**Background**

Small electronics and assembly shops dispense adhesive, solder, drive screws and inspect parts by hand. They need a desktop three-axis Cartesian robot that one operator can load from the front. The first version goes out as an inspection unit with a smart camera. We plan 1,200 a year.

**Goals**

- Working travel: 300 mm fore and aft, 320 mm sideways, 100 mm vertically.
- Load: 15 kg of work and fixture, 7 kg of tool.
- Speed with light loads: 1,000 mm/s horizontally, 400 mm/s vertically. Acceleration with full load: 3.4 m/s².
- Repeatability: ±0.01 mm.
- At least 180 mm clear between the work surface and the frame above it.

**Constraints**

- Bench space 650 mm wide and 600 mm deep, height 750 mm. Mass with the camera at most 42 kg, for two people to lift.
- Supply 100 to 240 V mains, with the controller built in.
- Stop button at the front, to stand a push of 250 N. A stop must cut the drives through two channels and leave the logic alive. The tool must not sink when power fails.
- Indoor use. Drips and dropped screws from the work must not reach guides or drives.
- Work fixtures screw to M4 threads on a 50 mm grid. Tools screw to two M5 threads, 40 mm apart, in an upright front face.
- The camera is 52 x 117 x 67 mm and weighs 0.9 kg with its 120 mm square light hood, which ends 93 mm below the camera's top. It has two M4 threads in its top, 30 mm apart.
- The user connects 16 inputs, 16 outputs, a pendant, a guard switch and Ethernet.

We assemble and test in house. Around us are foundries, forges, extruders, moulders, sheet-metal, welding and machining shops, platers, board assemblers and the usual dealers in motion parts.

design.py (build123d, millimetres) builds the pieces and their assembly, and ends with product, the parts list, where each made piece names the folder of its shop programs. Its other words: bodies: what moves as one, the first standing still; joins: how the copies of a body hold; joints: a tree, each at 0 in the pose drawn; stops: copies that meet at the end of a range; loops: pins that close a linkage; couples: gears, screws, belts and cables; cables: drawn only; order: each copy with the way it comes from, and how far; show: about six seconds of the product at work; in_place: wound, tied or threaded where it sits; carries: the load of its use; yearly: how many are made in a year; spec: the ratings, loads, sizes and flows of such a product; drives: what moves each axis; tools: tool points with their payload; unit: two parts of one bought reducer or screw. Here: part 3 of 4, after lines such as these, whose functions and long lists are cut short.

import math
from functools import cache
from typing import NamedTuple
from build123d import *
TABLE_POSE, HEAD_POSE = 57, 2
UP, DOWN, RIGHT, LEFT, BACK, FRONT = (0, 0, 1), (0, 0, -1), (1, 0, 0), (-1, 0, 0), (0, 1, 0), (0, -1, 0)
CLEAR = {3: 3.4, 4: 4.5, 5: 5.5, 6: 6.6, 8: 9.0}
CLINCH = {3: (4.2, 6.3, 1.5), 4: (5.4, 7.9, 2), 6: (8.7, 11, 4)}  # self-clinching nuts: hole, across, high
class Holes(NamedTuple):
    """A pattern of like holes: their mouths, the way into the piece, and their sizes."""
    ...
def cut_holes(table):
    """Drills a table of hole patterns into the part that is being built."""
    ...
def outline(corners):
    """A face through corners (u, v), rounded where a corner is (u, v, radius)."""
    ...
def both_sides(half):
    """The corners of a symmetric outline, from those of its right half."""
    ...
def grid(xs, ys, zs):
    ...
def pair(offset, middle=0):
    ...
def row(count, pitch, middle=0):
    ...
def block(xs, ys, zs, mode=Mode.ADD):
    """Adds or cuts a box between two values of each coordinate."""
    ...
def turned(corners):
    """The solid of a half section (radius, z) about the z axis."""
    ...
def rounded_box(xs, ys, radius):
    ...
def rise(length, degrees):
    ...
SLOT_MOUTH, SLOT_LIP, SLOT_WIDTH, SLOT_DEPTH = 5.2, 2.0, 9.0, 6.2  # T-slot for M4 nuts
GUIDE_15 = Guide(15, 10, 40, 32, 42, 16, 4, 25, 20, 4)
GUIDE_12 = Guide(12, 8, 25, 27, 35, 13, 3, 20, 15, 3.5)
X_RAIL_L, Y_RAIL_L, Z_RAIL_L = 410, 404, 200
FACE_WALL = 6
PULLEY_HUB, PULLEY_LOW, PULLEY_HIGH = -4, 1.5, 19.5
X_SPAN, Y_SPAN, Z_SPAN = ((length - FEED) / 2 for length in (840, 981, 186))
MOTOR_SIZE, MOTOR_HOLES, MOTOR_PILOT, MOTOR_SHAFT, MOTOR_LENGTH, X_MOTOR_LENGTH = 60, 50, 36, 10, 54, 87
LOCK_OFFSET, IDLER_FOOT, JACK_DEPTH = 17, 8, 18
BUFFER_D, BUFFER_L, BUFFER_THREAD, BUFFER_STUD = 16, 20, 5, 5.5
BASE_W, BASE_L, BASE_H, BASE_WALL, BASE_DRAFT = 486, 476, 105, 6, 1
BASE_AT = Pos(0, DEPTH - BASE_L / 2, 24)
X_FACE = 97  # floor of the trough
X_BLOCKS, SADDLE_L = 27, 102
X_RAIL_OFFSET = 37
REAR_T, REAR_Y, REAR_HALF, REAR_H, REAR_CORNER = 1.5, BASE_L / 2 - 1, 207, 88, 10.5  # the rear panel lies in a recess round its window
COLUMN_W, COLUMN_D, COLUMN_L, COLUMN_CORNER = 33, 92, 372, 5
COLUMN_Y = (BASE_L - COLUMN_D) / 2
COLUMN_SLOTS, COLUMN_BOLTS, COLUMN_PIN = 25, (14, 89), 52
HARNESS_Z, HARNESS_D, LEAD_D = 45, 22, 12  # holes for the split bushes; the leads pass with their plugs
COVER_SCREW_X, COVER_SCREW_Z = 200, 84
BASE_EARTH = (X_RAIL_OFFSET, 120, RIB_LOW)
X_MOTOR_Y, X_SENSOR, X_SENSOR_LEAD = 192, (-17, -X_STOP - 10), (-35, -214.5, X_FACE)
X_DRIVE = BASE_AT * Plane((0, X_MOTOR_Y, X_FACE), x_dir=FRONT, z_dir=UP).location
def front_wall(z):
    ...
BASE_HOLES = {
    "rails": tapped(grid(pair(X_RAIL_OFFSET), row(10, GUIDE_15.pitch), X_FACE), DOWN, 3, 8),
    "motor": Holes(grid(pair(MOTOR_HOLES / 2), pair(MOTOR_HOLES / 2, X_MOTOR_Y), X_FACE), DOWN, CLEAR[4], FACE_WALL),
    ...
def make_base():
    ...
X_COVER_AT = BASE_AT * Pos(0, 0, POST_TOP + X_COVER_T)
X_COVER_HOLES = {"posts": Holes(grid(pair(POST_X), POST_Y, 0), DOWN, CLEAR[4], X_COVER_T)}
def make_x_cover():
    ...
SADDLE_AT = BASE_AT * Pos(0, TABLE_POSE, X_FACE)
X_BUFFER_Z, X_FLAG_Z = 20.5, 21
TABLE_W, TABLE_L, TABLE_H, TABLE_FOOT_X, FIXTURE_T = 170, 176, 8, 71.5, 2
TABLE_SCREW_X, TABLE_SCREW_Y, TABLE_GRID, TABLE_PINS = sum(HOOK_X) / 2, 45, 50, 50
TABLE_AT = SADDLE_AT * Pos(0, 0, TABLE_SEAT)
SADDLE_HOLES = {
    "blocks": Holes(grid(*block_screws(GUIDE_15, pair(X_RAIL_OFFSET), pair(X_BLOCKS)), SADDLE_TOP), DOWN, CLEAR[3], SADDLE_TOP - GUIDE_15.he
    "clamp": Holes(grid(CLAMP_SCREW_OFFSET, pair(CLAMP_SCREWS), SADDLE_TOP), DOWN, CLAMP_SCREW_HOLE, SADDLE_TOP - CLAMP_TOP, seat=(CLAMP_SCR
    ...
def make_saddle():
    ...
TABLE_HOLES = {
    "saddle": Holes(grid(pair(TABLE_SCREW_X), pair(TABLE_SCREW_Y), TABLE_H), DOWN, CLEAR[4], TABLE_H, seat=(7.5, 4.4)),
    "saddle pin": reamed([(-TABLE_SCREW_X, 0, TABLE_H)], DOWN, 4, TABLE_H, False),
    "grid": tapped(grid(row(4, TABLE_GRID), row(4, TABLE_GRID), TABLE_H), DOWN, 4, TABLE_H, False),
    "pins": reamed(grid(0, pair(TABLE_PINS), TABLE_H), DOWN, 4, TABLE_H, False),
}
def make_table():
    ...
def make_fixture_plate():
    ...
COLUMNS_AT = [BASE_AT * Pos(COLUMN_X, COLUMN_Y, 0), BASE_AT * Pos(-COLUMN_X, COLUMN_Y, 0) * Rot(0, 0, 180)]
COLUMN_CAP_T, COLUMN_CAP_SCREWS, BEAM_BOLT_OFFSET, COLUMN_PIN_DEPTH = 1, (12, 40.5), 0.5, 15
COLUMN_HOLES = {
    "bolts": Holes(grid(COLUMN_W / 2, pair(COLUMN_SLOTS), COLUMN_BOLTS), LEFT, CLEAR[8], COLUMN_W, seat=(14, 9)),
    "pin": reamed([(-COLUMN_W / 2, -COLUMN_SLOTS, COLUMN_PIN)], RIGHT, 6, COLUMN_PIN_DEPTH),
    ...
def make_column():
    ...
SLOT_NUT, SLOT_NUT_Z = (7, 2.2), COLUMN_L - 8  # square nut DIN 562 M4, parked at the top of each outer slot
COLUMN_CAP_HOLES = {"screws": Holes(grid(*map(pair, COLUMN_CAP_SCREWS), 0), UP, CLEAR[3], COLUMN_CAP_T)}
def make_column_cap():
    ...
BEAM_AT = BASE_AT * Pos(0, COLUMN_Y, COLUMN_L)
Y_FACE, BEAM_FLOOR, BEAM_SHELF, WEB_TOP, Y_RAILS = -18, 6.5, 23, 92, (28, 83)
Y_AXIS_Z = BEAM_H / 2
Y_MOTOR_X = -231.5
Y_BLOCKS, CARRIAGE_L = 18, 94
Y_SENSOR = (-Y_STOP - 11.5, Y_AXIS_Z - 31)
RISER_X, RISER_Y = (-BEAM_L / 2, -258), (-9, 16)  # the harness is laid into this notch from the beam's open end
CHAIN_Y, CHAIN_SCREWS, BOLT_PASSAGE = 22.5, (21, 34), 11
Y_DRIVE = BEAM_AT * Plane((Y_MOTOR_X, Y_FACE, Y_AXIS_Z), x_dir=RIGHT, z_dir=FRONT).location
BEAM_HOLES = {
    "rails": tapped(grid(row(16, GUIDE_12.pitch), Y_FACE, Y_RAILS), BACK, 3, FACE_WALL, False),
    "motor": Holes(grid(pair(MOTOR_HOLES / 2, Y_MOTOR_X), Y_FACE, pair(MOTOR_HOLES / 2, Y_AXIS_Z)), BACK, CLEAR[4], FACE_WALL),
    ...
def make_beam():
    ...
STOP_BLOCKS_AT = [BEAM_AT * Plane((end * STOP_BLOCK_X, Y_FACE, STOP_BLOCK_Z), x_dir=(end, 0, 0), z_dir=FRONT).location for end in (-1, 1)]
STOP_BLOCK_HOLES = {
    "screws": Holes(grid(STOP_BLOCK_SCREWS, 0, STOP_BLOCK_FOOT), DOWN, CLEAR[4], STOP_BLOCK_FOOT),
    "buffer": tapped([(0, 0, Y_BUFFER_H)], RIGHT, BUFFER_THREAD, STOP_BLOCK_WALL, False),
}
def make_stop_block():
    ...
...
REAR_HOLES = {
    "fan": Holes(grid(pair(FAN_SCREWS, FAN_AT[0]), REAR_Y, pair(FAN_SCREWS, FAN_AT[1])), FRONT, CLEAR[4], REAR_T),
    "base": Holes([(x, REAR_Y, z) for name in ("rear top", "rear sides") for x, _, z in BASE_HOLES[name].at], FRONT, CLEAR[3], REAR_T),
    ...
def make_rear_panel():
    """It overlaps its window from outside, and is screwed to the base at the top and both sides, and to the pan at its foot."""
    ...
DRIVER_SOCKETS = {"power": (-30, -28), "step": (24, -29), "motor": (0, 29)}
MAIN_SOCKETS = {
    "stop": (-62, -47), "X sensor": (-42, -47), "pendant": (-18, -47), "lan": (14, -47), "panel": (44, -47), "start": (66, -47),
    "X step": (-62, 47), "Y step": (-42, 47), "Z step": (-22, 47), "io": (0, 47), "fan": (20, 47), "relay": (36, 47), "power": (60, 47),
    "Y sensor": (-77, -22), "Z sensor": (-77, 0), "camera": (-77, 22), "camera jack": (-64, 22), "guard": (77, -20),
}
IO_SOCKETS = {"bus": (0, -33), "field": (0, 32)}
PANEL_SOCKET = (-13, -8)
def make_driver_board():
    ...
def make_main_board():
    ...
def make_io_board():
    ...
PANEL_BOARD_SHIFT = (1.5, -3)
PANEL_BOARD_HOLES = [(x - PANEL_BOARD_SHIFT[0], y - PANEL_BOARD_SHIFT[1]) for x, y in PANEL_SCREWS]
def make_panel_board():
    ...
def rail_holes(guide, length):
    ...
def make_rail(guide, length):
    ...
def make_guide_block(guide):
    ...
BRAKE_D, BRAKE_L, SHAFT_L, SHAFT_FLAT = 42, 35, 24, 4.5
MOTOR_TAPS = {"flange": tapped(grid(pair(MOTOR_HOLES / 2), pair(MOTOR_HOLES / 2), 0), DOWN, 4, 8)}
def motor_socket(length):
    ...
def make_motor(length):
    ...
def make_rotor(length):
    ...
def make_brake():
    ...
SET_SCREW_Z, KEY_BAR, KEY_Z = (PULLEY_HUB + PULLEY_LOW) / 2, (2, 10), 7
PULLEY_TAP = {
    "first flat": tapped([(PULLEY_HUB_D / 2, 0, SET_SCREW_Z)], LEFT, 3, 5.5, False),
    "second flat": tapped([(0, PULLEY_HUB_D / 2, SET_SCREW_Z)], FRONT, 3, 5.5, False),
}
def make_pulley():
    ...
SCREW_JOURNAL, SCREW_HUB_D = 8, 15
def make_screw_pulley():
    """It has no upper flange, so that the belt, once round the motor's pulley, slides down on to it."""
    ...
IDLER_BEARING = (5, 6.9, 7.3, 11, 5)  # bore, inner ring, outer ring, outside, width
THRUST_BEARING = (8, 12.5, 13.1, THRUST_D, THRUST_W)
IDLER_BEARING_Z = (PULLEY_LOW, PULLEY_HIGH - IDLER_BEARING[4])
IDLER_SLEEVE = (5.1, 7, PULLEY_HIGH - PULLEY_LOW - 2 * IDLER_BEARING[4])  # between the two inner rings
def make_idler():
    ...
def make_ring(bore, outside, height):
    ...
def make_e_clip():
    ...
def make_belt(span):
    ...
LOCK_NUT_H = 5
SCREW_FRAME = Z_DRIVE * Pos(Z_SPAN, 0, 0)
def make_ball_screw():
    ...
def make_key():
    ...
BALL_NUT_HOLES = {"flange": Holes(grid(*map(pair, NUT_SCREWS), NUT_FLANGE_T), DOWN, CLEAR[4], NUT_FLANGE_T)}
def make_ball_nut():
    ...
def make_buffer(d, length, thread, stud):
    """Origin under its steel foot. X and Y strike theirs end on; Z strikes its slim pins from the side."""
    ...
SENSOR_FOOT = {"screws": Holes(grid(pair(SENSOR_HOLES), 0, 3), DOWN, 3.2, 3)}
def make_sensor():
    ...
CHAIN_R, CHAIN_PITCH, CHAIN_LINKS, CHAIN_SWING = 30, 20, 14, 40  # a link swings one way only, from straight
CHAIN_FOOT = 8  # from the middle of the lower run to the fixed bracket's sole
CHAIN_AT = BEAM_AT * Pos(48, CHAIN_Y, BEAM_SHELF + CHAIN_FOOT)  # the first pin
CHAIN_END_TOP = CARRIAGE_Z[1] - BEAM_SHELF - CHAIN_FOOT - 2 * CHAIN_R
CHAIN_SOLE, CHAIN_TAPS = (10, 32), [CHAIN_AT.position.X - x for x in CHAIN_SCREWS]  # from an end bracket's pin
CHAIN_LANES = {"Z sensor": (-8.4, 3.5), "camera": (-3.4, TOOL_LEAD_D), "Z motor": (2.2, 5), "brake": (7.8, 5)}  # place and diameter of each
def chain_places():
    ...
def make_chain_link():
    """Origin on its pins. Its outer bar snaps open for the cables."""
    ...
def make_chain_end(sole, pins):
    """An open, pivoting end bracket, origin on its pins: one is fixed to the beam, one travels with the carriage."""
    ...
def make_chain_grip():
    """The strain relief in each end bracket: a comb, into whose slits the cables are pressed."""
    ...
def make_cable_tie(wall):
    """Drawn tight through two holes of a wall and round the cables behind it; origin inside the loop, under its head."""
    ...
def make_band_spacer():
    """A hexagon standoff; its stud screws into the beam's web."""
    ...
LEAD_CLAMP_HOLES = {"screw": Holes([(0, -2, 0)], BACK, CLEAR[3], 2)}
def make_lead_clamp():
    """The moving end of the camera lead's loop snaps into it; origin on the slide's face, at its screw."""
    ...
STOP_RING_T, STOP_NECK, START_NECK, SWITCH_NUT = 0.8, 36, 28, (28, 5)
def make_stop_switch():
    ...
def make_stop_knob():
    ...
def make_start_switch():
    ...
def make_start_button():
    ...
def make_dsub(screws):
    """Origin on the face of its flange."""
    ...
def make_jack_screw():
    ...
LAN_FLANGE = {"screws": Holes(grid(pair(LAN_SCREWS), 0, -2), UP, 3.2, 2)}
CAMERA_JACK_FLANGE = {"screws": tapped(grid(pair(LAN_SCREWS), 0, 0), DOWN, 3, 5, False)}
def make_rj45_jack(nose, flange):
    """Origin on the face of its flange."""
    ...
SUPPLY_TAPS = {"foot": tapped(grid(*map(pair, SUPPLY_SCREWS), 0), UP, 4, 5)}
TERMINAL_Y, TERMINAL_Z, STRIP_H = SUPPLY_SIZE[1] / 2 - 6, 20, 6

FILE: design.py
def make_supply():
    wide, long, high = SUPPLY_SIZE
    with BuildPart() as supply:
        block(pair(wide / 2), pair(long / 2), (0, high))
        block(pair(wide / 2 - 5), pair(7, TERMINAL_Y), (TERMINAL_Z - STRIP_H, high), Mode.SUBTRACT)
        with Locations(*grid(row(9, 11), row(3, 55, -10), high)):  # vents
            Box(4, 42, 2, mode=Mode.SUBTRACT)
        cut_holes(SUPPLY_TAPS)
    return supply.part


def make_terminal_strip(wide, long):
    """The insulating block that carries a unit's terminals."""
    with BuildPart() as strip:
        extrude(rounded_box(pair(wide / 2), pair(long / 2), 1), STRIP_H)
    return strip.part


FILTER_SIZE, RELAY_SIZE, EAR_T = (48, 45, 22), (46, 34, 35), 1.5


def ear_holes(screws):
    return {"ears": Holes(grid(pair(screws), 0, EAR_T), DOWN, CLEAR[4], EAR_T)}


def make_flanged_unit(size, screws):
    with BuildPart() as unit:
        extrude(rounded_box(pair(size[0] / 2), pair(size[1] / 2), 2), size[2])
        extrude(rounded_box(pair(screws + 5), pair(6), 4), EAR_T)
        cut_holes(ear_holes(screws))
    return unit.part


INLET_DEPTH, INLET_FLANGE = 28, {"screws": Holes(grid(0, pair(INLET_SCREWS), 2.5), DOWN, 3.4, 2.5)}


def make_inlet():
    with BuildPart() as inlet:
        block(pair(INLET_SIZE[0] / 2), pair(INLET_SIZE[1] / 2), (-INLET_DEPTH, 0))
        extrude(outline(both_sides([(6, -25, 3), (25, -15, 2), (25, 15, 2), (6, 25, 3)])), 2.5)
        mouth = both_sides([(8.2, -12.2), (8.2, 12.2)])  # IEC 60320 C14
        extrude(Pos(-12, 0, 2.5) * outline(mouth), -17, mode=Mode.SUBTRACT)
        for x, y in ((-10, -7), (-10, 7), (-14, 0)):
            block(pair(2, x), pair(1, y), (-15, -2))
        block((11, 21), pair(10), (2.5, 4.8))  # rocker
        block((-1, 7), pair(11), (2.5, 3.2))  # fuse drawer
        cut_holes(INLET_FLANGE)
    return inlet.part


FAN_T = 15
FAN_HOLES = {"corners": Holes(grid(pair(FAN_SCREWS), pair(FAN_SCREWS), -FAN_T), UP, 4.3, FAN_T)}


def make_fan():
    with BuildPart() as fan:
        with BuildSketch():
            RectangleRounded(60, 60, 4)
            Circle(28.5, mode=Mode.SUBTRACT)
            Circle(13)
            Rectangle(59, 3)
        extrude(amount=-FAN_T)
        with PolarLocations(19.5, 6, 30):
            with Locations(Pos(0, 0, -FAN_T / 2) * Rot(40, 0, 0)):
                Box(15, 12, 1)
        cut_holes(FAN_HOLES)
    return fan.part


TAG_T, TAG_L, TOOTHED_T = 0.8, 14, 0.5


def make_earth_tag():
    with BuildPart() as tag:
        add(make_ring(4.3, 9, TAG_T))
        block(pair(2), (3.5, TAG_L), (0, TAG_T))
        block(pair(2), (8, TAG_L), (0, 3.5))
    return tag.part


HARNESS_BUSH, LEAD_BUSH = (HARNESS_D, 19.5, 11), (LEAD_D, 5.2, 4.5)  # hole, bore, length
BUSH_SQUEEZE = 0.3


def make_bush(hole, bore, length):
    """Origin under its collar. It is slit down one side, and closes round its leads."""
    r = (hole + BUSH_SQUEEZE) / 2
    with BuildPart() as bush:
        add(turned([(bore / 2, 1.2, 0.5), (r + 1, 1.2), (r + 1, 0), (r, 0), (r, -length), (bore / 2, -length)]))
    return bush.part


FOOT_WEB = 10


def make_foot():
    with BuildPart() as foot:
        add(turned([(3.3, 0), (FOOT_D / 2, 0), (FOOT_D / 2 - 0.5, -FOOT_H, 2), (7, -FOOT_H), (7, -FOOT_WEB), (3.3, -FOOT_WEB)]))
    return foot.part


# ---------------------------------------------------------------- bought: fasteners
CAP_HEAD = {3: (5.5, 3, 2.5), 4: (7, 4, 3), 5: (8.5, 5, 4), 6: (10, 6, 5), 8: (13, 8, 6)}  # across, high, key
BUTTON_HEAD = {3: (5.7, 1.65, 2), 4: (7.6, 2.2, 2.5), 5: (9.5, 2.75, 3), 6: (10.5, 3.3, 4)}
PAN_HEAD = {2.9: (5.5, 2.4), 3: (5.6, 2.4), 4: (8, 3.1), 6: (12, 4.6)}


@cache
def make_screw(kind, d, length):
    r = d / 2
    shank = [(0, -length), (r - 0.12 * d, -length), (r, 0.12 * d - length)]
    if kind == "cap":
        across, top, key = CAP_HEAD[d]
        head = [(r, 0), (across / 2, 0), (across / 2, 0.9 * top), (0.45 * across, top)]
    elif kind == "button":
        across, top, key = BUTTON_HEAD[d]
        head = [(r, 0), (across / 2, 0), (across / 2, 0.15 * top), (0.42 * across, 0.55 * top), (0.22 * across, top)]
    elif kind == "sunk":
        top, key = 0, 2
        head = [(r, -0.62 * d), (1.12 * d, 0)]
    elif kind == "set":
        top, key = 0, d / 2
        head = [(r, 0)]
    else:
        (across, top), key = PAN_HEAD[d], 0
        head = [(r, 0), (across / 2, 0), (across / 2, 0.45 * top), (0.3 * across, top)]
        if kind == "tapping":
            shank = [(0, -length), (0.3, -length), (r, 2.3 - length)]
    with BuildPart() as screw:
        add(turned([*shank, *head, (0, top)]))
        if key:
            with BuildSketch(Plane.XY.offset(top)):
                RegularPolygon(key / 2, 6, major_radius=False)
            extrude(amount=-0.55 * (top or 0.7 * d), mode=Mode.SUBTRACT)
        else:
            for turn in (0, 90):
                with Locations(Pos(0, 0, top) * Rot(0, 0, turn)):
                    Box(d, 0.2 * d, top, mode=Mode.SUBTRACT)
    return screw.part


@cache
def make_dowel(d, length):
    c = d / 10
    with BuildPart() as dowel:
        add(turned([(0, 0), (d / 2 - c, 0), (d / 2, c), (d / 2, length - c), (d / 2 - c, length), (0, length)]))
    return dowel.part


def make_hex(d, flats, height):
    with BuildPart() as nut:
        with BuildSketch():
            RegularPolygon(flats / 2, 6, major_radius=False)
            Circle(d / 2, mode=Mode.SUBTRACT)
        extrude(amount=height)
    return nut.part


def make_slot_nut():
    with BuildPart() as nut:
        with BuildSketch():
            Rectangle(SLOT_NUT[0], SLOT_NUT[0])
            Circle(2, mode=Mode.SUBTRACT)
        extrude(amount=SLOT_NUT[1])
    return nut.part


def make_clinch_nut(d):
    shank, across, high = CLINCH[d]
    with BuildPart() as nut:
        add(turned([(d / 2, -0.9), (shank / 2, -0.9), (shank / 2, 0), (across / 2, 0), (across / 2, high), (d / 2, high)]))
    return nut.part


def make_stud(length):
    with BuildPart() as stud:
        add(turned([(0, 0), (2, 0), (2, length - 0.5), (1.55, length), (0, length)]))
    return stud.part


# ---------------------------------------------------------------- where the copies stand
def on(frames, places):
    """Each of the places in each of the frames."""
    return [frame * place for frame in (frames if isinstance(frames, list) else [frames]) for place in places]


def facing(at, way, x_dir=None):
    return Plane(at, x_dir=x_dir, z_dir=way).location


def seated(holes, thickness):
    """Screws whose heads lie on a piece of this thickness, over these holes."""
    return holes.places(-thickness)


X_FRAME = BASE_AT * facing((0, 0, X_FACE), UP, FRONT)
Y_FRAME = BEAM_AT * facing((0, Y_FACE, Y_AXIS_Z), FRONT, RIGHT)
Z_FRAME = HEAD_AT * facing((0, 0, 0), FRONT, UP)
X_RAILS = on(X_FRAME, [Pos(0, y) for y in pair(X_RAIL_OFFSET)])
Y_RAILS_AT = on(Y_FRAME, [Pos(0, z - Y_AXIS_Z) for z in Y_RAILS])
Z_RAIL = Z_FRAME * Pos(Z_RAIL_L / 2, -Z_RAIL_X)
DRIVES = [X_DRIVE, Y_DRIVE, Z_DRIVE]
MOTORS = [drive * Pos(0, 0, -FACE_WALL) for drive in DRIVES]
IDLERS = [X_DRIVE * Pos(X_SPAN, 0, 0), Y_DRIVE * Pos(Y_SPAN, 0, 0)]
CLAMPS = [X_FRAME * Pos(-TABLE_POSE, 0), Y_FRAME * Pos(HEAD_POSE, 0)]

BUFFERS = [*on(SADDLE_AT, [*SADDLE_HOLES["buffers -1"].places(), *SADDLE_HOLES["buffers 1"].places()]), *on(STOP_BLOCKS_AT, STOP_BLOCK_HOLES["buffer"].places())]
SENSORS = [X_FRAME * Pos(-X_SENSOR[1], X_SENSOR[0]), Y_FRAME * Pos(Y_SENSOR[0], Y_SENSOR[1] - Y_AXIS_Z), Z_FRAME * Pos(Z_SENSOR_Z, -Z_SENSOR_X)]
FLAGS = [
    X_FRAME * Pos(SADDLE_L / 2 - TABLE_POSE, X_SENSOR[0], X_FLAG_Z),
    Y_FRAME * Pos(HEAD_POSE - CARRIAGE_L / 2, Y_SENSOR[1] - Y_AXIS_Z, Y_FLAG_H) * Rot(0, 0, 180),
    Z_FRAME * Pos(NUT_SEAT, -Z_SENSOR_X, -Z_FLAG_Y),
]
HOUSING_AT = TOP_PLATE_AT * Pos(*SCREW_AT, -HOUSING_GAP)
BALL_NUT_AT = HEAD_AT * Pos(*SCREW_AT, NUT_SEAT)
THRUST_AT = on(HOUSING_AT, [Pos(0, 0, THRUST_SEAT + k * THRUST_W) for k in (0, 1)])
FIXTURE_AT = TABLE_AT * Pos(0, 0, TABLE_H)
CAPS_AT = on(COLUMNS_AT, [Pos(0, 0, -COLUMN_CAP_T)])
SLOTS_AT = on(COLUMNS_AT, [facing((COLUMN_W / 2, y, SLOT_NUT_Z), RIGHT, UP) for y in pair(COLUMN_SLOTS)])
STOP_PLACE, START_PLACE, PANEL_PLACE = FRONT_AT * SLOPE.location * Pos(*STOP_AT), FRONT_AT * SLOPE.location * Pos(*START_AT), FRONT_AT * PANEL
PANEL_BOARD_AT = PANEL_PLACE * Pos(*PANEL_BOARD_SHIFT, -FRONT_WALL - PANEL_GAP - BOARD_T)
PENDANT_PLACE = FRONT_AT * facing((PENDANT_AT[0], RECESS_BACK + DSUB_WALL, PENDANT_AT[1]), FRONT, RIGHT)
LAN_PLACE = FRONT_AT * facing((LAN_AT[0], LAN_BOSS, LAN_AT[1]), FRONT, RIGHT)
IO_SOCKET_PLACE, GUARD_SOCKET_PLACE, CAMERA_JACK_PLACE = (BASE_AT * facing((x, REAR_Y - REAR_T, z), BACK, LEFT) for x, z in (IO_SOCKET_AT, GUARD_SOCKET_AT, CAMERA_JACK_AT))
SOCKET_POSTS = [place * Pos(x, 0, DSUB_WALL) for place, screws in ((PENDANT_PLACE, DSUB_15), (IO_SOCKET_PLACE, DSUB_37), (GUARD_SOCKET_PLACE, DSUB_9)) for x in pair(screws / 2)]
INLET_PLACE = BASE_AT * facing((INLET_AT[0], REAR_Y, INLET_AT[1]), BACK, LEFT)
FAN_PLACE = BASE_AT * facing((FAN_AT[0], REAR_Y - REAR_T, FAN_AT[1]), BACK, LEFT)
UNITS_AT = [BASE_AT * Pos(*FILTER_AT), BASE_AT * Pos(*RELAY_AT)]
FEET_AT = on(BASE_AT, [Pos(x, y, -PAN_T) for x, y, _ in FEET])
LEAD_BUSHES = [
    BASE_AT * facing((*X_SENSOR_LEAD[:2], X_FACE - FACE_WALL + 1), DOWN),
    *on(HEAD_AT, [facing((x, Z_WEB, z), BACK) for x, _, z in Z_FRAME_HOLES["leads"].at]),
    MOUNT_AT * Pos(*TOOL_LEAD, MOUNT_T),
]
LEAD_CLAMP_PLACE = HEAD_AT * Pos(*SLIDE_HOLES["lead clamp"].at[0])
CHAIN_LINKS_AT = chain_places()
CHAIN_ENDS = [CHAIN_AT * Pos(HEAD_POSE, 0, 2 * CHAIN_R) * Rot(0, 180, 0), CHAIN_AT * Rot(0, 0, 180)]
CHAIN_GRIPS = on(CHAIN_ENDS, [Pos(sum(CHAIN_TAPS) / 2, 0, 0)])
LOCKS = on(IDLERS, [facing((0, y, -FACE_WALL - TENSION_T), DOWN) for y in pair(LOCK_OFFSET)])
EARTH_POINTS = [BASE_AT * Pos(*EARTH_AT), BASE_AT * Pos(*BOND_AT), BASE_AT * facing(BASE_EARTH, DOWN, BACK)]
EARTH_TAGS = [frame * Pos(0, 0, TOOTHED_T + layer * TAG_T) * Rot(0, 0, turn) for frame, layer, turn in zip([*EARTH_POINTS, EARTH_POINTS[1]], (0, 0, 0, 1), (0, 180, 0, 90))]
M4_NUTS = [
    *on(BASE_AT, [Pos(x, y, EAR_T) for x, y, _ in PAN_HOLES["units"].at]),
    *on(FAN_PLACE, FAN_HOLES["corners"].places()),
    *on(BASE_AT, [facing((x, y + PAN_T, z), BACK, RIGHT) for x, y, z in PAN_HOLES["tabs"].at]),
]
FIXTURE_SCREWS = grid(pair(1.5 * TABLE_GRID), pair(1.5 * TABLE_GRID), FIXTURE_T)
WASHER_T, LOCK_WASHER_T = 1, 0.8
SIDE_SKIN = rise(HEAD_SEAM - SIDE_SCREW_Y - 4, HEAD_DRAFT)

# Each kind of screw: its standard, its size, and where its copies stand.
# Buffers, stop pins, the Z jack screw, and the screws of guides, pulleys, belt clamps, flags, sensors and the Z slide, are set with medium threadlocker.
STANDARD = {"cap": "ISO4762", "button": "ISO7380", "sunk": "ISO10642", "pan": "ISO7045", "set": "ISO4026", "tapping": "TAPPING"}
SCREWS = {
    "X rail screw": ("cap", 3, 12, on(X_RAILS, rail_holes(GUIDE_15, X_RAIL_L).heads())),
    "Y rail screw": ("cap", 3, 8, on(Y_RAILS_AT, rail_holes(GUIDE_12, Y_RAIL_L).heads())),
    "Z rail screw": ("cap", 3, 12, on(Z_RAIL, rail_holes(GUIDE_15, Z_RAIL_L).heads())),
    "X block screw": ("cap", 3, 12, on(SADDLE_AT, SADDLE_HOLES["blocks"].heads())),
    "Y block screw": ("cap", 3, 8, on(CARRIAGE_AT, CARRIAGE_HOLES["blocks"].heads())),
    "Z block screw": ("cap", 3, 12, on(HEAD_AT, SLIDE_HOLES["blocks"].heads())),
    "Motor screw": ("button", 4, 12, on(MOTORS, seated(MOTOR_TAPS["flange"], FACE_WALL))),
    "Pulley screw": ("set", 3, 5, on(DRIVES, [p for holes in PULLEY_TAP.values() for p in holes.places()])),
    "Lock screw": ("button", 4, 22, on(LOCKS, [Pos(0, 0, LOCK_WASHER_T)])),
    "X jack screw": ("button", 4, 25, on(BASE_AT, BASE_HOLES["jack"].places())),
    "Y jack screw": ("button", 4, 35, on(END_COVERS_AT[0], END_COVER_HOLES["jack"].heads())),
    "Z jack screw": ("set", 4, 8, on(HEAD_AT, Z_FRAME_HOLES["jack"].places(Z_SLACKEN))),
    "Stop block screw": ("cap", 4, 16, on(STOP_BLOCKS_AT, STOP_BLOCK_HOLES["screws"].places())),
    "X clamp screw": ("button", 3, 10, on(SADDLE_AT, SADDLE_HOLES["clamp"].heads())),
    "Y clamp screw": ("button", 3, 10, on(CARRIAGE_AT, CARRIAGE_HOLES["clamp"].heads())),
    "Sensor screw": ("cap", 3, 8, on(SENSORS, SENSOR_FOOT["screws"].places())),
    "Flag screw": ("button", 3, 6, on(FLAGS, FLAG_HOLES["screw"].places())),
    "X cover screw": ("button", 4, 8, on(X_COVER_AT, X_COVER_HOLES["posts"].places())),
    "Table screw": ("cap", 4, 10, on(TABLE_AT, TABLE_HOLES["saddle"].heads())),
    "Fixture screw": ("button", 4, 8, on(FIXTURE_AT, [Pos(*p) for p in FIXTURE_SCREWS])),
    "Column bolt": ("cap", 8, 40, on(COLUMNS_AT, COLUMN_HOLES["bolts"].heads())),
    "Slot screw": ("set", 4, 5, on(SLOTS_AT, [Pos(0, 0, 5 - SLOT_DEPTH)])),
    "Column cap screw": ("button", 3, 6, on(CAPS_AT, COLUMN_CAP_HOLES["screws"].places())),
    "Front beam bolt": ("cap", 6, 20, on(BEAM_AT, [Pos(x, y, BEAM_FLOOR) for x, y, _ in BEAM_HOLES["front bolts"].at])),
    "Rear beam bolt": ("button", 6, 35, on(BEAM_AT, [Pos(x, y, BEAM_SHELF) for x, y, _ in BEAM_HOLES["rear bolts"].at])),  # the Y motor slides out over its low head
    "Band screw": ("sunk", 3, 8, on(BEAM_AT, BAND_HOLES["screws"].places())),
    "End cover screw": ("button", 4, 12, on(END_COVERS_AT, END_COVER_HOLES["corners"].heads())),
    "Chain foot screw": ("button", 3, 25, on(BEAM_AT, BEAM_HOLES["chain"].heads())),
    "Chain bracket screw": ("button", 3, 6, on(CHAIN_BRACKET_AT, CHAIN_BRACKET_HOLES["carriage"].places())),
    "Chain end screw": ("button", 3, 6, on(CHAIN_BRACKET_AT, CHAIN_BRACKET_HOLES["chain"].places())),
    "Z frame screw": ("button", 5, 16, on(HEAD_AT, Z_FRAME_HOLES["carriage"].places())),
    "Top plate screw": ("cap", 4, 12, on(TOP_PLATE_AT, TOP_PLATE_HOLES["frame"].places())),
    "Housing screw": ("button", 4, 12, on(TOP_PLATE_AT, TOP_PLATE_HOLES["housing"].places())),
    "Nut screw": ("cap", 4, 20, on(BALL_NUT_AT, BALL_NUT_HOLES["flange"].places())),
    "Nut bracket screw": ("cap", 5, 16, on(NUT_BRACKET_AT, NUT_BRACKET_HOLES["slide"].heads())),
    "Mount screw": ("cap", 5, 16, on(MOUNT_AT, MOUNT_HOLES["slide"].heads())),
    "Mount side screw": ("cap", 4, 6, on(MOUNT_AT, [*MOUNT_HOLES["side -1"].places(), *MOUNT_HOLES["side 1"].places()])),
    "Lead clamp screw": ("button", 3, 8, on(LEAD_CLAMP_PLACE, LEAD_CLAMP_HOLES["screw"].places())),
    "Post screw": ("button", 3, 14, on(HEAD_AT, Z_FRAME_HOLES["post"].places())),
    "Head cover screw": ("button", 4, 8, on(HEAD_AT, [p for holes in HEAD_COVER_HOLES.values() for p in holes.places(SIDE_SKIN)])),
    "Rear cover screw": ("button", 3, 8, on(HEAD_AT, REAR_COVER_HOLES["screws"].places())),
    "Tool screw": ("cap", 5, 20, on(TOOL_AT, seated(BRACKET_HOLES["mount"], WASHER_T))),
    "Camera screw": ("cap", 4, 12, on(TOOL_AT, BRACKET_HOLES["camera"].heads())),
    "Bracket plug": ("set", 4, 6, on(TOOL_AT, BRACKET_HOLES["side"].places())),
    "Pan screw": ("button", 4, 10, on(BASE_AT, PAN_HOLES["base"].places())),
    "Foot screw": ("pan", 6, 16, on(FEET_AT, [facing((0, 0, -FOOT_WEB), DOWN)])),
    "Tab screw": ("pan", 4, 8, on(COVER_BRACKETS_AT, COVER_BRACKET_HOLES["pan"].places())),
    "Side screw": ("pan", 4, 8, on(FRONT_AT, [*FRONT_DRILLED["side -1"].places(), *FRONT_DRILLED["side 1"].places()])),
    "Boss screw": ("tapping", 2.9, 16, on(BASE_AT, [facing(p, BACK) for p in grid(pair(COVER_SCREW_X), front_wall(COVER_SCREW_Z + 3) + BASE_WALL, COVER_SCREW_Z)])),  # set to slide snugly in the keyholes
    "LAN screw": ("tapping", 2.9, 9.5, on(LAN_PLACE, LAN_FLANGE["screws"].places())),
    "Panel screw": ("sunk", 3, 6, on(FRONT_AT, FRONT_DRILLED["board"].places())),
    "Panel board screw": ("pan", 3, 5, on(PANEL_BOARD_AT, [facing((x, y, 0), DOWN) for x, y in PANEL_BOARD_HOLES])),
    "Board screw": ("pan", 3, 6, on(BASE_AT, [Pos(x, y, BOARD_Z + BOARD_T) for x, y, _ in STANDOFFS])),
    "Supply screw": ("button", 4, 6, on(BASE_AT, PAN_HOLES["supply"].places())),
    "Earth screw": ("pan", 4, 8, [EARTH_POINTS[2] * Pos(0, 0, TOOTHED_T + TAG_T)]),
    "Rear panel screw": ("pan", 3, 6, on(BASE_AT, PAN_HOLES["rear"].places())),
    "Rear wall screw": ("button", 3, 6, on(BASE_AT, REAR_HOLES["base"].places())),
    "Camera jack screw": ("button", 3, 6, on(BASE_AT, REAR_HOLES["camera jack"].places())),
    "Fan screw": ("button", 4, 20, on(BASE_AT, REAR_HOLES["fan"].places())),
    "Inlet screw": ("pan", 3, 6, on(INLET_PLACE, INLET_FLANGE["screws"].places())),
}
DOWELS = {
    "Column dowel": (6, 24, on(BASE_AT, [*BASE_HOLES["pins 1"].places(10), *BASE_HOLES["pins -1"].places(10)])),
    "Saddle dowel": (4, 12, on(SADDLE_AT, SADDLE_HOLES["pins"].places(6))),
    "Fixture dowel": (4, 6, on(TABLE_AT, TABLE_HOLES["pins"].places(4.3))),  # ends 0.3 under the plate's face
    "Beam dowel": (4, 12, on(COLUMNS_AT, COLUMN_HOLES["beam pin"].places(6))),
    "Carriage dowel": (4, 12, on(CARRIAGE_AT, CARRIAGE_HOLES["pins"].places(6))),
    "Slide dowel": (4, 12, on(HEAD_AT, SLIDE_HOLES["pin"].places(6))),
}


def placed(piece, places):
    return [piece.moved(place) for place in places]


def screws(name):
    *size, places = SCREWS[name]
    return placed(make_screw(*size), places)


def dowels(name):
    *size, places = DOWELS[name]
    return placed(make_dowel(*size), places)


if __name__ == "__main__":
    assembly = Compound(children=[
        BASE_AT * make_base(),  # Base-1
        BASE_AT * make_pan(),  # Bottom pan-1
        BASE_AT * make_rear_panel(),  # Rear panel-1
        *placed(make_foot(), FEET_AT),  # Foot
        *placed(make_clinch_nut(6), on(BASE_AT, PAN_HOLES["feet"].places())),  # Foot nut
        *placed(make_clinch_nut(4), on(COVER_BRACKETS_AT, COVER_BRACKET_HOLES["cover"].places())),  # Bracket nut
        *placed(make_clinch_nut(3), on(BASE_AT, [*REAR_HOLES["foot"].places(), *REAR_HOLES["inlet"].places()])),  # Rear panel nut
        *placed(make_stud(8), on(BASE_AT, [Pos(*p) for p in PAN_HOLES["units"].at])),  # Unit stud
        *placed(make_hex(4, 7, 3.2), M4_NUTS),  # Nut
        FRONT_AT * make_front_cover(),  # Front cover-1
        *placed(make_cover_bracket(), COVER_BRACKETS_AT),  # Cover bracket
        PANEL_PLACE * make_overlay(),  # Overlay-1
        PANEL_PLACE * Pos(*KEY_AT) * make_key_pad(),  # Key pad-1
        PANEL_BOARD_AT * make_panel_board(),  # Panel board-1
        *placed(make_hex(3, 5.5, PANEL_GAP), on(PANEL_BOARD_AT, [Pos(*p, BOARD_T) for p in PANEL_BOARD_HOLES])),  # Panel spacer
        STOP_PLACE * make_ring(SWITCH_D + 0.3, 45, STOP_RING_T),  # Stop ring-1
        STOP_PLACE * Pos(0, 0, STOP_RING_T) * make_stop_switch(),  # Stop switch-1
        STOP_PLACE * Pos(0, 0, STOP_RING_T) * make_stop_knob(),  # Stop knob-1
        START_PLACE * make_start_switch(),  # Start switch-1
        START_PLACE * make_start_button(),  # Start button-1
        *placed(make_ring(SWITCH_D, *SWITCH_NUT), on([STOP_PLACE, START_PLACE], [Pos(0, 0, -FRONT_WALL - SWITCH_NUT[1])])),  # Switch nut
        PENDANT_PLACE * make_dsub(DSUB_15),  # Pendant socket-1
        IO_SOCKET_PLACE * make_dsub(DSUB_37),  # IO socket-1
        GUARD_SOCKET_PLACE * make_dsub(DSUB_9),  # Guard socket-1
        *placed(make_jack_screw(), SOCKET_POSTS),  # Socket post
        LAN_PLACE * make_rj45_jack(LAN_BOSS + 0.5, LAN_FLANGE),  # LAN jack-1
        CAMERA_JACK_PLACE * make_rj45_jack(REAR_T + 0.5, CAMERA_JACK_FLANGE),  # Camera jack-1
        INLET_PLACE * make_inlet(),  # Mains inlet-1
        FAN_PLACE * make_fan(),  # Fan-1
        BASE_AT * Pos(*SUPPLY_AT) * make_supply(),  # Power supply-1
        BASE_AT * Pos(SUPPLY_AT[0], SUPPLY_AT[1] + TERMINAL_Y, TERMINAL_Z - STRIP_H) * make_terminal_strip(102, 12),  # Supply terminals-1
        UNITS_AT[0] * make_flanged_unit(FILTER_SIZE, FILTER_SCREWS),  # Mains filter-1
        UNITS_AT[0] * Pos(0, 0, FILTER_SIZE[2]) * make_terminal_strip(44, 41),  # Filter terminals-1
        UNITS_AT[1] * make_flanged_unit(RELAY_SIZE, RELAY_SCREWS),  # Motor relay-1
        *placed(make_stud(12), on(EARTH_POINTS[:2], [Pos(0, 0, -PAN_T)])),  # Earth stud
        *placed(make_ring(4.3, 8, TOOTHED_T), EARTH_POINTS),  # Earth washer
        *placed(make_earth_tag(), EARTH_TAGS),  # Earth tag
        *placed(make_hex(4, 7, 3.2), on([EARTH_TAGS[0], EARTH_TAGS[3]], [Pos(0, 0, TAG_T)])),  # Earth nut
        *placed(make_ring(3, 4.2, STANDOFF_L), on(BASE_AT, [Pos(*p) for p in under_pan(STANDOFFS)])),  # Standoff
        *placed(make_driver_board(), on(BASE_AT, [Pos(*at, BOARD_Z) for at in DRIVERS_AT])),  # Driver board
        BASE_AT * Pos(*MAIN_AT, BOARD_Z) * make_main_board(),  # Main board-1
        BASE_AT * Pos(*IO_AT, BOARD_Z) * make_io_board(),  # IO board-1
        *placed(make_bush(*HARNESS_BUSH), on(BASE_AT, BASE_HOLES["harness"].places())),  # Harness bush
        *placed(make_bush(*LEAD_BUSH), LEAD_BUSHES),  # Lead bush
        # X axis
        *placed(make_rail(GUIDE_15, X_RAIL_L), X_RAILS),  # X rail
        *placed(make_guide_block(GUIDE_15), on(X_RAILS, [Pos(x, 0) for x in pair(X_BLOCKS, -TABLE_POSE)])),  # X block
        SADDLE_AT * make_saddle(),  # Saddle-1
        X_COVER_AT * make_x_cover(),  # X cover-1
        TABLE_AT * make_table(),  # Table-1
        FIXTURE_AT * make_fixture_plate(),  # Fixture plate-1
        X_DRIVE * make_belt(X_SPAN),  # X belt-1
        MOTORS[0] * make_motor(X_MOTOR_LENGTH),  # X motor-1
        MOTORS[0] * make_rotor(X_MOTOR_LENGTH),  # X rotor-1
        # columns, beam and Y axis
        *placed(make_column(), COLUMNS_AT),  # Column
        *placed(make_column_cap(), CAPS_AT),  # Column cap
        *placed(make_slot_nut(), on(SLOTS_AT, [Pos(0, 0, -SLOT_LIP - SLOT_NUT[1])])),  # Slot nut
        BEAM_AT * make_beam(),  # Beam-1
        BEAM_AT * make_band(),  # Band-1
        *placed(make_band_spacer(), on(BEAM_AT, [facing(p, FRONT, UP) for p in BEAM_HOLES["band"].at])),  # Band spacer
        *placed(make_end_cover(), END_COVERS_AT),  # End cover
        *placed(make_rail(GUIDE_12, Y_RAIL_L), Y_RAILS_AT),  # Y rail
        *placed(make_guide_block(GUIDE_12), on(Y_RAILS_AT, [Pos(x, 0) for x in pair(Y_BLOCKS, HEAD_POSE)])),  # Y block
        CARRIAGE_AT * make_carriage(),  # Carriage-1
        CHAIN_BRACKET_AT * make_chain_bracket(),  # Chain bracket-1
        *placed(make_chain_link(), CHAIN_LINKS_AT),  # Cable chain
        CHAIN_ENDS[0] * make_chain_end(CHAIN_END_TOP, pins=True),  # Chain end-1

        CHAIN_ENDS[1] * make_chain_end(CHAIN_FOOT, pins=False),  # Chain foot-1
        *placed(make_chain_grip(), [CHAIN_GRIPS[0], CHAIN_GRIPS[1] * Rot(0, 0, 180)]),  # Chain grip
        CHAIN_BRACKET_AT * Pos(TIE_X, LEDGE_Y, CHAIN_BRACKET_T) * make_cable_tie(CHAIN_BRACKET_T),  # Notch tie-1
        *placed(make_stop_block(), STOP_BLOCKS_AT),  # Stop block
        Y_DRIVE * make_belt(Y_SPAN),  # Y belt-1
        MOTORS[1] * make_motor(MOTOR_LENGTH),  # Motor-1
        MOTORS[1] * make_rotor(MOTOR_LENGTH),  # Rotor-1
        # what the drives share
        *placed(make_pulley(), DRIVES),  # Pulley
        *placed(make_tension_block(), on(IDLERS, [Pos(0, 0, -FACE_WALL)])),  # Tension block
        *placed(make_ring(4.3, 9, LOCK_WASHER_T), LOCKS),  # Lock washer
        *placed(make_idler_pin(), IDLERS),  # Idler pin
        *placed(make_idler(), IDLERS),  # Idler
        *placed(make_ring(*IDLER_BEARING[:2], IDLER_BEARING[4]), on(IDLERS, [Pos(0, 0, z) for z in IDLER_BEARING_Z])),  # Idler inner ring
        *placed(make_ring(*IDLER_BEARING[2:]), on(IDLERS, [Pos(0, 0, z) for z in IDLER_BEARING_Z])),  # Idler outer ring
        *placed(make_ring(*IDLER_SLEEVE), on(IDLERS, [Pos(0, 0, PULLEY_LOW + IDLER_BEARING[4])])),  # Idler sleeve
        *placed(make_e_clip(), on(IDLERS, [Pos(0, 0, PULLEY_HIGH + 0.02)])),  # Idler clip
        *placed(make_belt_clamp(), CLAMPS),  # Belt clamp
        *placed(make_buffer(BUFFER_D, BUFFER_L, BUFFER_THREAD, BUFFER_STUD), BUFFERS),  # Buffer
        *placed(make_sensor(), SENSORS),  # Home sensor
        *placed(make_flag(), FLAGS),  # Flag
        # head and Z axis
        HEAD_AT * make_z_frame(),  # Z frame-1
        HEAD_AT * facing((TIE_X, Z_WEB + HARNESS_T, TIE_Z), BACK, RIGHT) * make_cable_tie(Z_WEB),  # Frame tie-1
        *placed(make_buffer(STOP_PIN_D, STOP_PIN_H, STOP_PIN_THREAD, STOP_PIN_STUD), on(HEAD_AT, Z_FRAME_HOLES["stop pins"].places())),  # Stop pin
        Z_RAIL * make_rail(GUIDE_15, Z_RAIL_L),  # Z rail-1
        *placed(make_guide_block(GUIDE_15), on(Z_RAIL, [Pos(z - Z_RAIL_L / 2, 0) for z in Z_BLOCKS])),  # Z block
        HEAD_AT * make_z_slide(),  # Z slide-1
        NUT_BRACKET_AT * make_nut_bracket(),  # Nut bracket-1
        MOUNT_AT * make_tool_mount(),  # Tool mount-1
        LEAD_CLAMP_PLACE * make_lead_clamp(),  # Lead clamp-1
        TOP_PLATE_AT * make_top_plate(),  # Top plate-1
        HOUSING_AT * make_bearing_housing(),  # Bearing housing-1
        *placed(make_ring(*THRUST_BEARING[:2], THRUST_W), THRUST_AT),  # Thrust inner ring
        *placed(make_ring(*THRUST_BEARING[2:]), THRUST_AT),  # Thrust outer ring
        SCREW_FRAME * make_ball_screw(),  # Ball screw-1
        BALL_NUT_AT * make_ball_nut(),  # Ball nut-1
        SCREW_FRAME * Pos(0, 0, PULLEY_HUB - 1) * make_ring(8, 12, 1),  # Shim-1
        SCREW_FRAME * Pos(SCREW_JOURNAL / 2 - 0.2, 0, KEY_Z) * make_key(),  # Key-1
        SCREW_FRAME * make_screw_pulley(),  # Screw pulley-1
        SCREW_FRAME * Pos(0, 0, PULLEY_HIGH) * make_hex(8, 13, LOCK_NUT_H),  # Lock nut-1
        MOTORS[2] * make_motor(MOTOR_LENGTH),  # Z motor-1
        MOTORS[2] * make_rotor(MOTOR_LENGTH),  # Z rotor-1
        MOTORS[2] * Pos(0, 0, -MOTOR_LENGTH) * make_brake(),  # Z brake-1
        Z_DRIVE * make_belt(Z_SPAN),  # Z belt-1
        HEAD_AT * make_head_cover(),  # Head cover-1
        HEAD_AT * make_rear_cover(),  # Rear cover-1
        HEAD_AT * facing((COVER_POST_AT[0], Z_WEB, COVER_POST_AT[1]), BACK) * make_cover_post(),  # Cover post-1
        # tool
        TOOL_AT * make_tool_bracket(),  # Tool bracket-1
        *placed(make_ring(5.3, 10, WASHER_T), on(TOOL_AT, BRACKET_HOLES["mount"].places())),  # Tool washer
        TOOL_AT * make_camera(),  # Camera-1
        TOOL_AT * make_camera_guard(),  # Camera guard-1
        TOOL_AT * make_light(),  # Light hood-1
        # dowels and screws
        *dowels("Column dowel"),  # Column dowel
        *dowels("Saddle dowel"),  # Saddle dowel
        *dowels("Fixture dowel"),  # Fixture dowel
        *dowels("Beam dowel"),  # Beam dowel
        *dowels("Carriage dowel"),  # Carriage dowel
        *dowels("Slide dowel"),  # Slide dowel
        *screws("X rail screw"),  # X rail screw
        *screws("Y rail screw"),  # Y rail screw
        *screws("Z rail screw"),  # Z rail screw
        *screws("X block screw"),  # X block screw
        *screws("Y block screw"),  # Y block screw
        *screws("Z block screw"),  # Z block screw
        *screws("Motor screw"),  # Motor screw
        *screws("Pulley screw"),  # Pulley screw
        *screws("Lock screw"),  # Lock screw
        *screws("X jack screw"),  # X jack screw
        *screws("Y jack screw"),  # Y jack screw
        *screws("Z jack screw"),  # Z jack screw
        *screws("Stop block screw"),  # Stop block screw
        *screws("X clamp screw"),  # X clamp screw
        *screws("Y clamp screw"),  # Y clamp screw
        *screws("Sensor screw"),  # Sensor screw
        *screws("Flag screw"),  # Flag screw
        *screws("X cover screw"),  # X cover screw
        *screws("Table screw"),  # Table screw
        *screws("Fixture screw"),  # Fixture screw
        *screws("Column bolt"),  # Column bolt
        *screws("Slot screw"),  # Slot screw
        *screws("Column cap screw"),  # Column cap screw
        *screws("Front beam bolt"),  # Front beam bolt
        *screws("Rear beam bolt"),  # Rear beam bolt
        *screws("Band screw"),  # Band screw
        *screws("End cover screw"),  # End cover screw
        *screws("Chain foot screw"),  # Chain foot screw
        *screws("Chain bracket screw"),  # Chain bracket screw
        *screws("Chain end screw"),  # Chain end screw
        *screws("Z frame screw"),  # Z frame screw
        *screws("Top plate screw"),  # Top plate screw
        *screws("Housing screw"),  # Housing screw
        *screws("Nut screw"),  # Nut screw
        *screws("Nut bracket screw"),  # Nut bracket screw
        *screws("Mount screw"),  # Mount screw
        *screws("Mount side screw"),  # Mount side screw
        *screws("Lead clamp screw"),  # Lead clamp screw
        *screws("Post screw"),  # Post screw
        *screws("Head cover screw"),  # Head cover screw
        *screws("Rear cover screw"),  # Rear cover screw
        *screws("Tool screw"),  # Tool screw
        *screws("Camera screw"),  # Camera screw
        *screws("Bracket plug"),  # Bracket plug
        *screws("Pan screw"),  # Pan screw
        *screws("Foot screw"),  # Foot screw
        *screws("Tab screw"),  # Tab screw
        *screws("Side screw"),  # Side screw
        *screws("Boss screw"),  # Boss screw
        *screws("LAN screw"),  # LAN screw
        *screws("Panel screw"),  # Panel screw
        *screws("Panel board screw"),  # Panel board screw
        *screws("Board screw"),  # Board screw
        *screws("Supply screw"),  # Supply screw
        *screws("Earth screw"),  # Earth screw
        *screws("Rear panel screw"),  # Rear panel screw
        *screws("Rear wall screw"),  # Rear wall screw
        *screws("Camera jack screw"),  # Camera jack screw
        *screws("Fan screw"),  # Fan screw
        *screws("Inlet screw"),  # Inlet screw
    ])


BEND, LOOP_R = 3.3, 30  # radius of a cable's fixed bends, in diameters, and of the camera lead's rolling loop
BOARD_TOP = BOARD_Z + BOARD_T


def spots(body, frame, *points):
    return [(body, (frame * Pos(*p)).position) for p in points]


def in_base(*points):
    return spots("frame", BASE_AT, *points)


def cable(d, corners, finish="black rubber"):
    """A cable along straight runs from corner to corner, each corner rounded."""
    ways = [(b[1] - a[1]).normalized() for a, b in zip(corners, corners[1:])]
    through = [(*corners[0], ways[0])]
    for (body, at, *way), before, after in zip(corners[1:], ways, ways[1:]):
        reach = rise(LOOP_R - 0.1 if body.endswith(" loop") else BEND * d, before.get_angle(after) / 2)
        through += [(body, at, *way)] if way else [(body, at - before * reach, before), (body, at + after * reach, after)]
    through.append((*corners[-1], ways[-1]))
    kept = [p for p, q in zip(through, [None, *through]) if q is None or (p[1] - q[1]).length > 0.5]
    return {"d": d, "finish": finish, "through": [[body.removesuffix(" loop"), [round(v, 2) for v in at], [round(v, 3) for v in way]] for body, at, way in kept]}


def socket(board_at, sockets, name):
    return (board_at[0] + sockets[name][0], board_at[1] + sockets[name][1], BOARD_TOP)


def main(name):
    return socket(MAIN_AT, MAIN_SOCKETS, name)


def driver(axis, name, aside=0):
    x, y, z = socket(DRIVERS_AT["ZYX".index(axis)], DRIVER_SOCKETS, name)
    return x + aside, y, z


def rising(start, z):
    return [start, (*start[:2], z)]


def arch(start, z, end, *by):
    """From one upright terminal to another, at a height z over the pan."""
    return in_base(*rising(start, z), *[(*p, z) for p in by], *rising(end, z)[::-1])


def in_bundle(column, line):
    """Where a cable of the harness, two by three, comes up in the beam."""
    return RISER_X[0] + 6.7 + column * BUNDLE_PITCH / 2, RISER_Y[0] + 13 + line * BUNDLE_PITCH


def riser(start, z, column, line, *by):
    """From a board forward and back along the left wall, a slack that lets the pan lie beside the base; then up the left column."""
    (x, y), hole = in_bundle(column, line), (COLUMN_Y + line * BUNDLE_PITCH, HARNESS_Z + column * BUNDLE_PITCH / 2)
    inner, outer, front = SLACK_LANES[0], SLACK_LANES[1] + line * BUNDLE_PITCH, SLACK_FRONT
    slack = [*[(*p, z) for p in by], (inner, (by or [start])[-1][1] - 25, z), (inner, front, z), (outer, front, z), (outer, 110, z)]
    inside = in_base(*rising(start, z), *slack, (outer, 155, hole[1]), (outer, *hole), (x, *hole), (x, hole[0], HARNESS_Z + 50))
    return inside + spots("frame", BEAM_AT, (x, y, -30))


def to_head(column, line, name):
    """Over the Y motor, through the chain in its lane, and up behind the Z frame."""
    (x, y), lane, low = in_bundle(column, line), CHAIN_LANES[name][0], BEAM_SHELF + CHAIN_FOOT
    u, side, out, behind = column * BUNDLE_PITCH / 2, CHAIN_Y + lane, TIE_X - lane, CARRIAGE_FRONT + HARNESS_T / 2
    fixed = spots("frame", BEAM_AT, (x, y, 97 - u), (-195 - u, y, 97 - u), (-195 - u, y, low - u), (-120, y, low - u), (-30, side, low))
    foot = [("frame", (CHAIN_GRIPS[1] * Pos(0, -lane, 0)).position, Vector(RIGHT))]
    links = [(body, (at * Pos(CHAIN_PITCH / 2, lane, 0)).position, Plane(at).x_dir) for body, at in zip(LINKS, CHAIN_LINKS_AT)]
    end = [("head", (CHAIN_GRIPS[0] * Pos(0, lane, 0)).position, Vector(LEFT))]
    return fixed + foot + links + end + spots("head", CARRIAGE_AT, (out, side, low + 2 * CHAIN_R), (out, -14, 100), (out, behind, 100), (out, behind, 135))


def to_front(name, z, place, depth, at=(0, 0), lead=18):
    """From the main board through the base's front window to the back of a switch or socket."""
    end = spots("frame", place, (*at, -depth - lead), (*at, -depth))
    x, _, end_z = (BASE_AT.inverse() * Pos(end[0][1])).position
    return in_base(*rising(main(name), z), (x, -205, z), (x, -222, end_z)) + end


def in_head(*points):
    return spots("head", HEAD_AT, *points)


def z_socket(aside, low):
    """Straight up into the Z motor's socket, from a height."""
    x, y, z = Z_SOCKET
    return (x, y + aside, low), (x, y + aside, z)


def supply_terminal(x):
    return (SUPPLY_AT[0] + x, SUPPLY_AT[1] + TERMINAL_Y, TERMINAL_Z)


def relay_terminal(x, y):
    return (RELAY_AT[0] + x, RELAY_AT[1] + y, RELAY_SIZE[2])


def filter_terminal(x, y):
    return (FILTER_AT[0] + x, FILTER_AT[1] + y, FILTER_SIZE[2] + STRIP_H)


def from_tag(k, lead=9):
    return spots("frame", EARTH_TAGS[k - 1], (0, TAG_L, 2), (0, TAG_L + lead, 2))


INLET_BACK, BUNDLE_PITCH, SLACK_LANES, SLACK_FRONT = REAR_Y - INLET_DEPTH, 5.4, (-175, -214.5), -146
LINKS = [f"chain link {k + 1}" for k in range(CHAIN_LINKS)]
Z_SOCKET = (Z_MOTOR_AT[0] + MOTOR_SIZE / 2 + 3.5, Z_MOTOR_AT[1], Z_FRAME_H - MOTOR_LENGTH + 6)
BRAKE_LEAD = (Z_MOTOR_AT[0] + math.sqrt((BRAKE_D / 2) ** 2 - BUNDLE_PITCH**2), Z_MOTOR_AT[1] + BUNDLE_PITCH, Z_FRAME_H - MOTOR_LENGTH - BRAKE_L / 2)
LOOP_X, LOOP_Y, LOOP_LOW = LEAD_CLAMP_AT[0] - LEAD_CLAMP_REACH[0], SLIDE_FRONT - LEAD_CLAMP_REACH[1], 60

# Supply rails
#   mains 100-240 V, 2.5 A: inlet (switch and fuse in the live core) - filter - power supply
#   earth: inlet - a stud of its own in the pan; from a second stud to the power supply and to the base
#   24 V logic, 2.3 A: power supply - main board "power"; from it 5 V 1 A and 3.3 V for the sensors and the panel
#   24 V motors, 6 A peak: power supply - motor relay - "power" of each of the three driver boards - its fuse and its cut-off switch; behind that, a suppressor takes what a coasting motor feeds back
# Stop circuit: two channels, each through one contact of the stop button ("stop"), of the pendant ("pendant") and of the guard ("guard")
#   channel A feeds the motor relay's coil (24 V 0.08 A, "relay"); channel B holds the three drivers' cut-off switches on, which start softly after the relay has closed
#   the main board reads both channels, the relay's mirror contact and each driver's ready line, and starts again only at the start button, if all agree
#   with no pendant plugged in, a relay on the main board bridges its contacts; the guard socket takes a door switch, a light curtain's relay or a shorting plug
# Loads and inputs
#   X, Y and Z motor (five phases of 1.4 A): "motor" of its own driver board, five bridges of 3.6 A peak; 30,000 microsteps a turn, 0.002 mm on X and Y
#   each driver board takes step, direction and channel B from "X step", "Y step" or "Z step" of the main board, and answers ready
#   Z brake (24 V 0.25 A, holds without current): the last two pins of the Z driver's "motor", on the motor's own rail; it is lifted only while all five phases are measured to carry their current
#   Z motor and brake share two flexing cables of 6 x 0.2 mm2: three phases in one, two phases and the brake in the other; both end in the motor's plug, and the brake's pair runs on from there
#   start button: "start"; fan (24 V 0.1 A): "fan"
#   X, Y and Z home sensor (5 V 15 mA): "X sensor", "Y sensor", "Z sensor"; no encoders on this version
#   panel board: "panel"; pendant socket: "pendant"; LAN jack: "lan"; IO board: "io", and from its "field" the rear socket
#   camera (24 V 0.5 A; RS-232 for commands and results; Ethernet for images): "camera" of the main board, its Ethernet on from "camera jack" to the rear; the light hood hangs on the camera
# Every lead is made up with its plugs, and is laid into split bushes, the beam's notch, the opened chain and its combs, and the carriage's notch before the chain bracket closes it.
CABLES = [
    cable(2.5, in_base((95, INLET_BACK, 46), *rising(filter_terminal(-15, 14), 46)[::-1]), "brown plastic"),
    cable(2.5, in_base((120, INLET_BACK, 46), *rising(filter_terminal(10, 14), 46)[::-1]), "blue plastic"),
    cable(2.5, in_base((108, INLET_BACK, 33), (108, 188, 33), (EARTH_AT[0], 192, 33)) + from_tag(1, 18)[::-1], "green plastic"),
    cable(2.5, from_tag(2, 16) + in_base((BOND_AT[0], 130, 35), *rising(supply_terminal(20), 35)[::-1]), "green plastic"),
    cable(2.5, from_tag(4) + in_base((BOND_AT[0] - 23, BOND_AT[1], 66), (100, BASE_EARTH[1], 66)) + from_tag(3, 14)[::-1], "green plastic"),
    cable(2.5, arch(filter_terminal(-15, -14), 50, supply_terminal(45)), "brown plastic"),
    cable(2.5, arch(filter_terminal(10, -14), 44, supply_terminal(35)), "blue plastic"),
    cable(4, arch(supply_terminal(-25), 52, main("power"), (140, -73)), "red plastic"),
    cable(5, arch(supply_terminal(-40), 60, relay_terminal(14, 8)), "red plastic"),
    *[cable(4, arch(relay_terminal(-14, y), z, driver(axis, "power")), "red plastic") for axis, y, z in (("X", 10, 62), ("Y", 0, 57), ("Z", -10, 52))],
    cable(3, arch(main("relay"), 48, relay_terminal(14, -10))),
    *[cable(3.5, arch(main(f"{axis} step"), z, driver(axis, "step")), "grey plastic") for axis, z in (("X", 36), ("Y", 31), ("Z", 26))],
    cable(3.5, arch(main("io"), 28, socket(IO_AT, IO_SOCKETS, "bus")), "grey plastic"),
    cable(2, in_base(*rising(socket(IO_AT, IO_SOCKETS, "field"), 26), (-50, 150, 26), (IO_SOCKET_AT[0], 190, IO_SOCKET_AT[1])) + spots("frame", IO_SOCKET_PLACE, (0, 0, -11)), "grey plastic"),
    cable(2.5, in_base(*rising(main("fan"), 42), (-60, 150, 42), (FAN_AT[0] + 27, 190, 23)) + spots("frame", FAN_PLACE, (-27, -15, -FAN_T - 12), (-27, -15, -FAN_T))),
    cable(4, in_base(*rising(main("guard"), 67), (77, -90, 67), (-20, 60, 67), (GUARD_SOCKET_AT[0], 150, 60), (GUARD_SOCKET_AT[0], 195, GUARD_SOCKET_AT[1])) + spots("frame", GUARD_SOCKET_PLACE, (0, 0, -11)), "yellow plastic"),
    cable(3.5, in_base(*rising(main("camera jack"), 46), (-72, -60, 46), (-72, 120, 46), (CAMERA_JACK_AT[0], 180, CAMERA_JACK_AT[1])) + spots("frame", CAMERA_JACK_PLACE, (0, 0, -18)), "grey plastic"),
    cable(4, to_front("stop", 34, STOP_PLACE, STOP_NECK - STOP_RING_T, lead=12)),
    cable(3, to_front("start", 34, START_PLACE, START_NECK, lead=16)),
    cable(4.5, to_front("panel", 44, PANEL_BOARD_AT, 0, PANEL_SOCKET, 26), "grey plastic"),
    cable(4.5, in_base(*rising(main("pendant"), 57), (PENDANT_AT[0], -205, 57)) + spots("frame", PENDANT_PLACE, (0, 0, -11)), "grey plastic"),
    cable(3.5, in_base(*rising(main("lan"), 28), (LAN_AT[0], -215, 12)) + spots("frame", LAN_PLACE, (0, 0, -40), (0, 0, -18)), "grey plastic"),
    cable(3, in_base(*rising(main("X sensor"), 62), (-42, -110, 62), (-20, -110, 62), (-20, -190, 62), (*X_SENSOR_LEAD[:2], 62), (*X_SENSOR_LEAD[:2], X_FACE + 5), (X_SENSOR[0] - 6.5, X_SENSOR_LEAD[1], X_FACE + 5)), "grey plastic"),
    cable(5, in_base(*rising(driver("X", "motor"), 33), (-60, 119, 33), (-60, 20, 40), (68, 20, 40), (68, 120, 40), (68, X_MOTOR_Y, 16)) + spots("frame", MOTORS[0], motor_socket(X_MOTOR_LENGTH))),
    cable(5, riser(driver("Y", "motor"), 46, 1, 1) + spots("frame", BEAM_AT, (*in_bundle(1, 1), 32), *[(in_bundle(1, 1)[0], 28, z) for z in (66, 91)], (Y_MOTOR_X - 8, 28, 91))),
    cable(3, riser(main("Y sensor"), 66, 1, -1, (-120, -142), (-120, -80)) + spots("frame", BEAM_AT, (*in_bundle(1, -1), 57), *[(in_bundle(1, -1)[0], -24, z) for z in (57, 21)], (Y_SENSOR[0] - 3, -24, 21)), "grey plastic"),
    cable(5, riser(driver("Z", "motor", -3), 28, -1, 0) + to_head(-1, 0, "Z motor") + in_head((-4, 24, 142), *z_socket(-BUNDLE_PITCH, 160))),
    cable(5, riser(driver("Z", "motor", 7), 34, -1, 1) + to_head(-1, 1, "brake") + in_head((-12, 31, 141), *z_socket(0, 155))),
    cable(3, in_head(*z_socket(BUNDLE_PITCH, BRAKE_LEAD[2])[::-1], BRAKE_LEAD)),
    cable(
        3.5,
        riser(main("Z sensor"), 40, -1, -1, (-104, -120), (-104, -75)) + to_head(-1, -1, "Z sensor")
        + in_head((-2, 11.5, 150), (SENSOR_LEAD_AT[0], 16, 175), *[(SENSOR_LEAD_AT[0], y, SENSOR_LEAD_AT[1]) for y in (21, -12)], (Z_SENSOR_X - 5, -12, Z_SENSOR_Z + 3)),
        "grey plastic",
    ),
    cable(
        TOOL_LEAD_D,
        riser(main("camera"), 59, 1, 0, (-120, -78)) + to_head(1, 0, "camera")
        + in_head((0, 20, 136), (TOOL_LEAD_AT[0], 30, 150), *[(TOOL_LEAD_AT[0], y, TOOL_LEAD_AT[1]) for y in (30, -5)], (LOOP_X + 2 * LOOP_R, LOOP_Y, TOOL_LEAD_AT[1]))
        + spots("head loop", HEAD_AT, (LOOP_X + 2 * LOOP_R, LOOP_Y, LOOP_LOW)) + spots("slide loop", HEAD_AT, (LOOP_X, LOOP_Y, LOOP_LOW))
        + spots("slide", HEAD_AT, (LOOP_X, LOOP_Y, 185), (-44, LOOP_Y, 185), (-44, LOOP_Y, 65), (*TOOL_LEAD, 22))
        + spots("slide", TOOL_AT, CAMERA_SOCKET),
    ),
    cable(5, spots("slide", TOOL_AT, (38, -28, -53), (37, -6, -29), (36, 20, -21), (33, 44, -26), (29, 59, -37))),
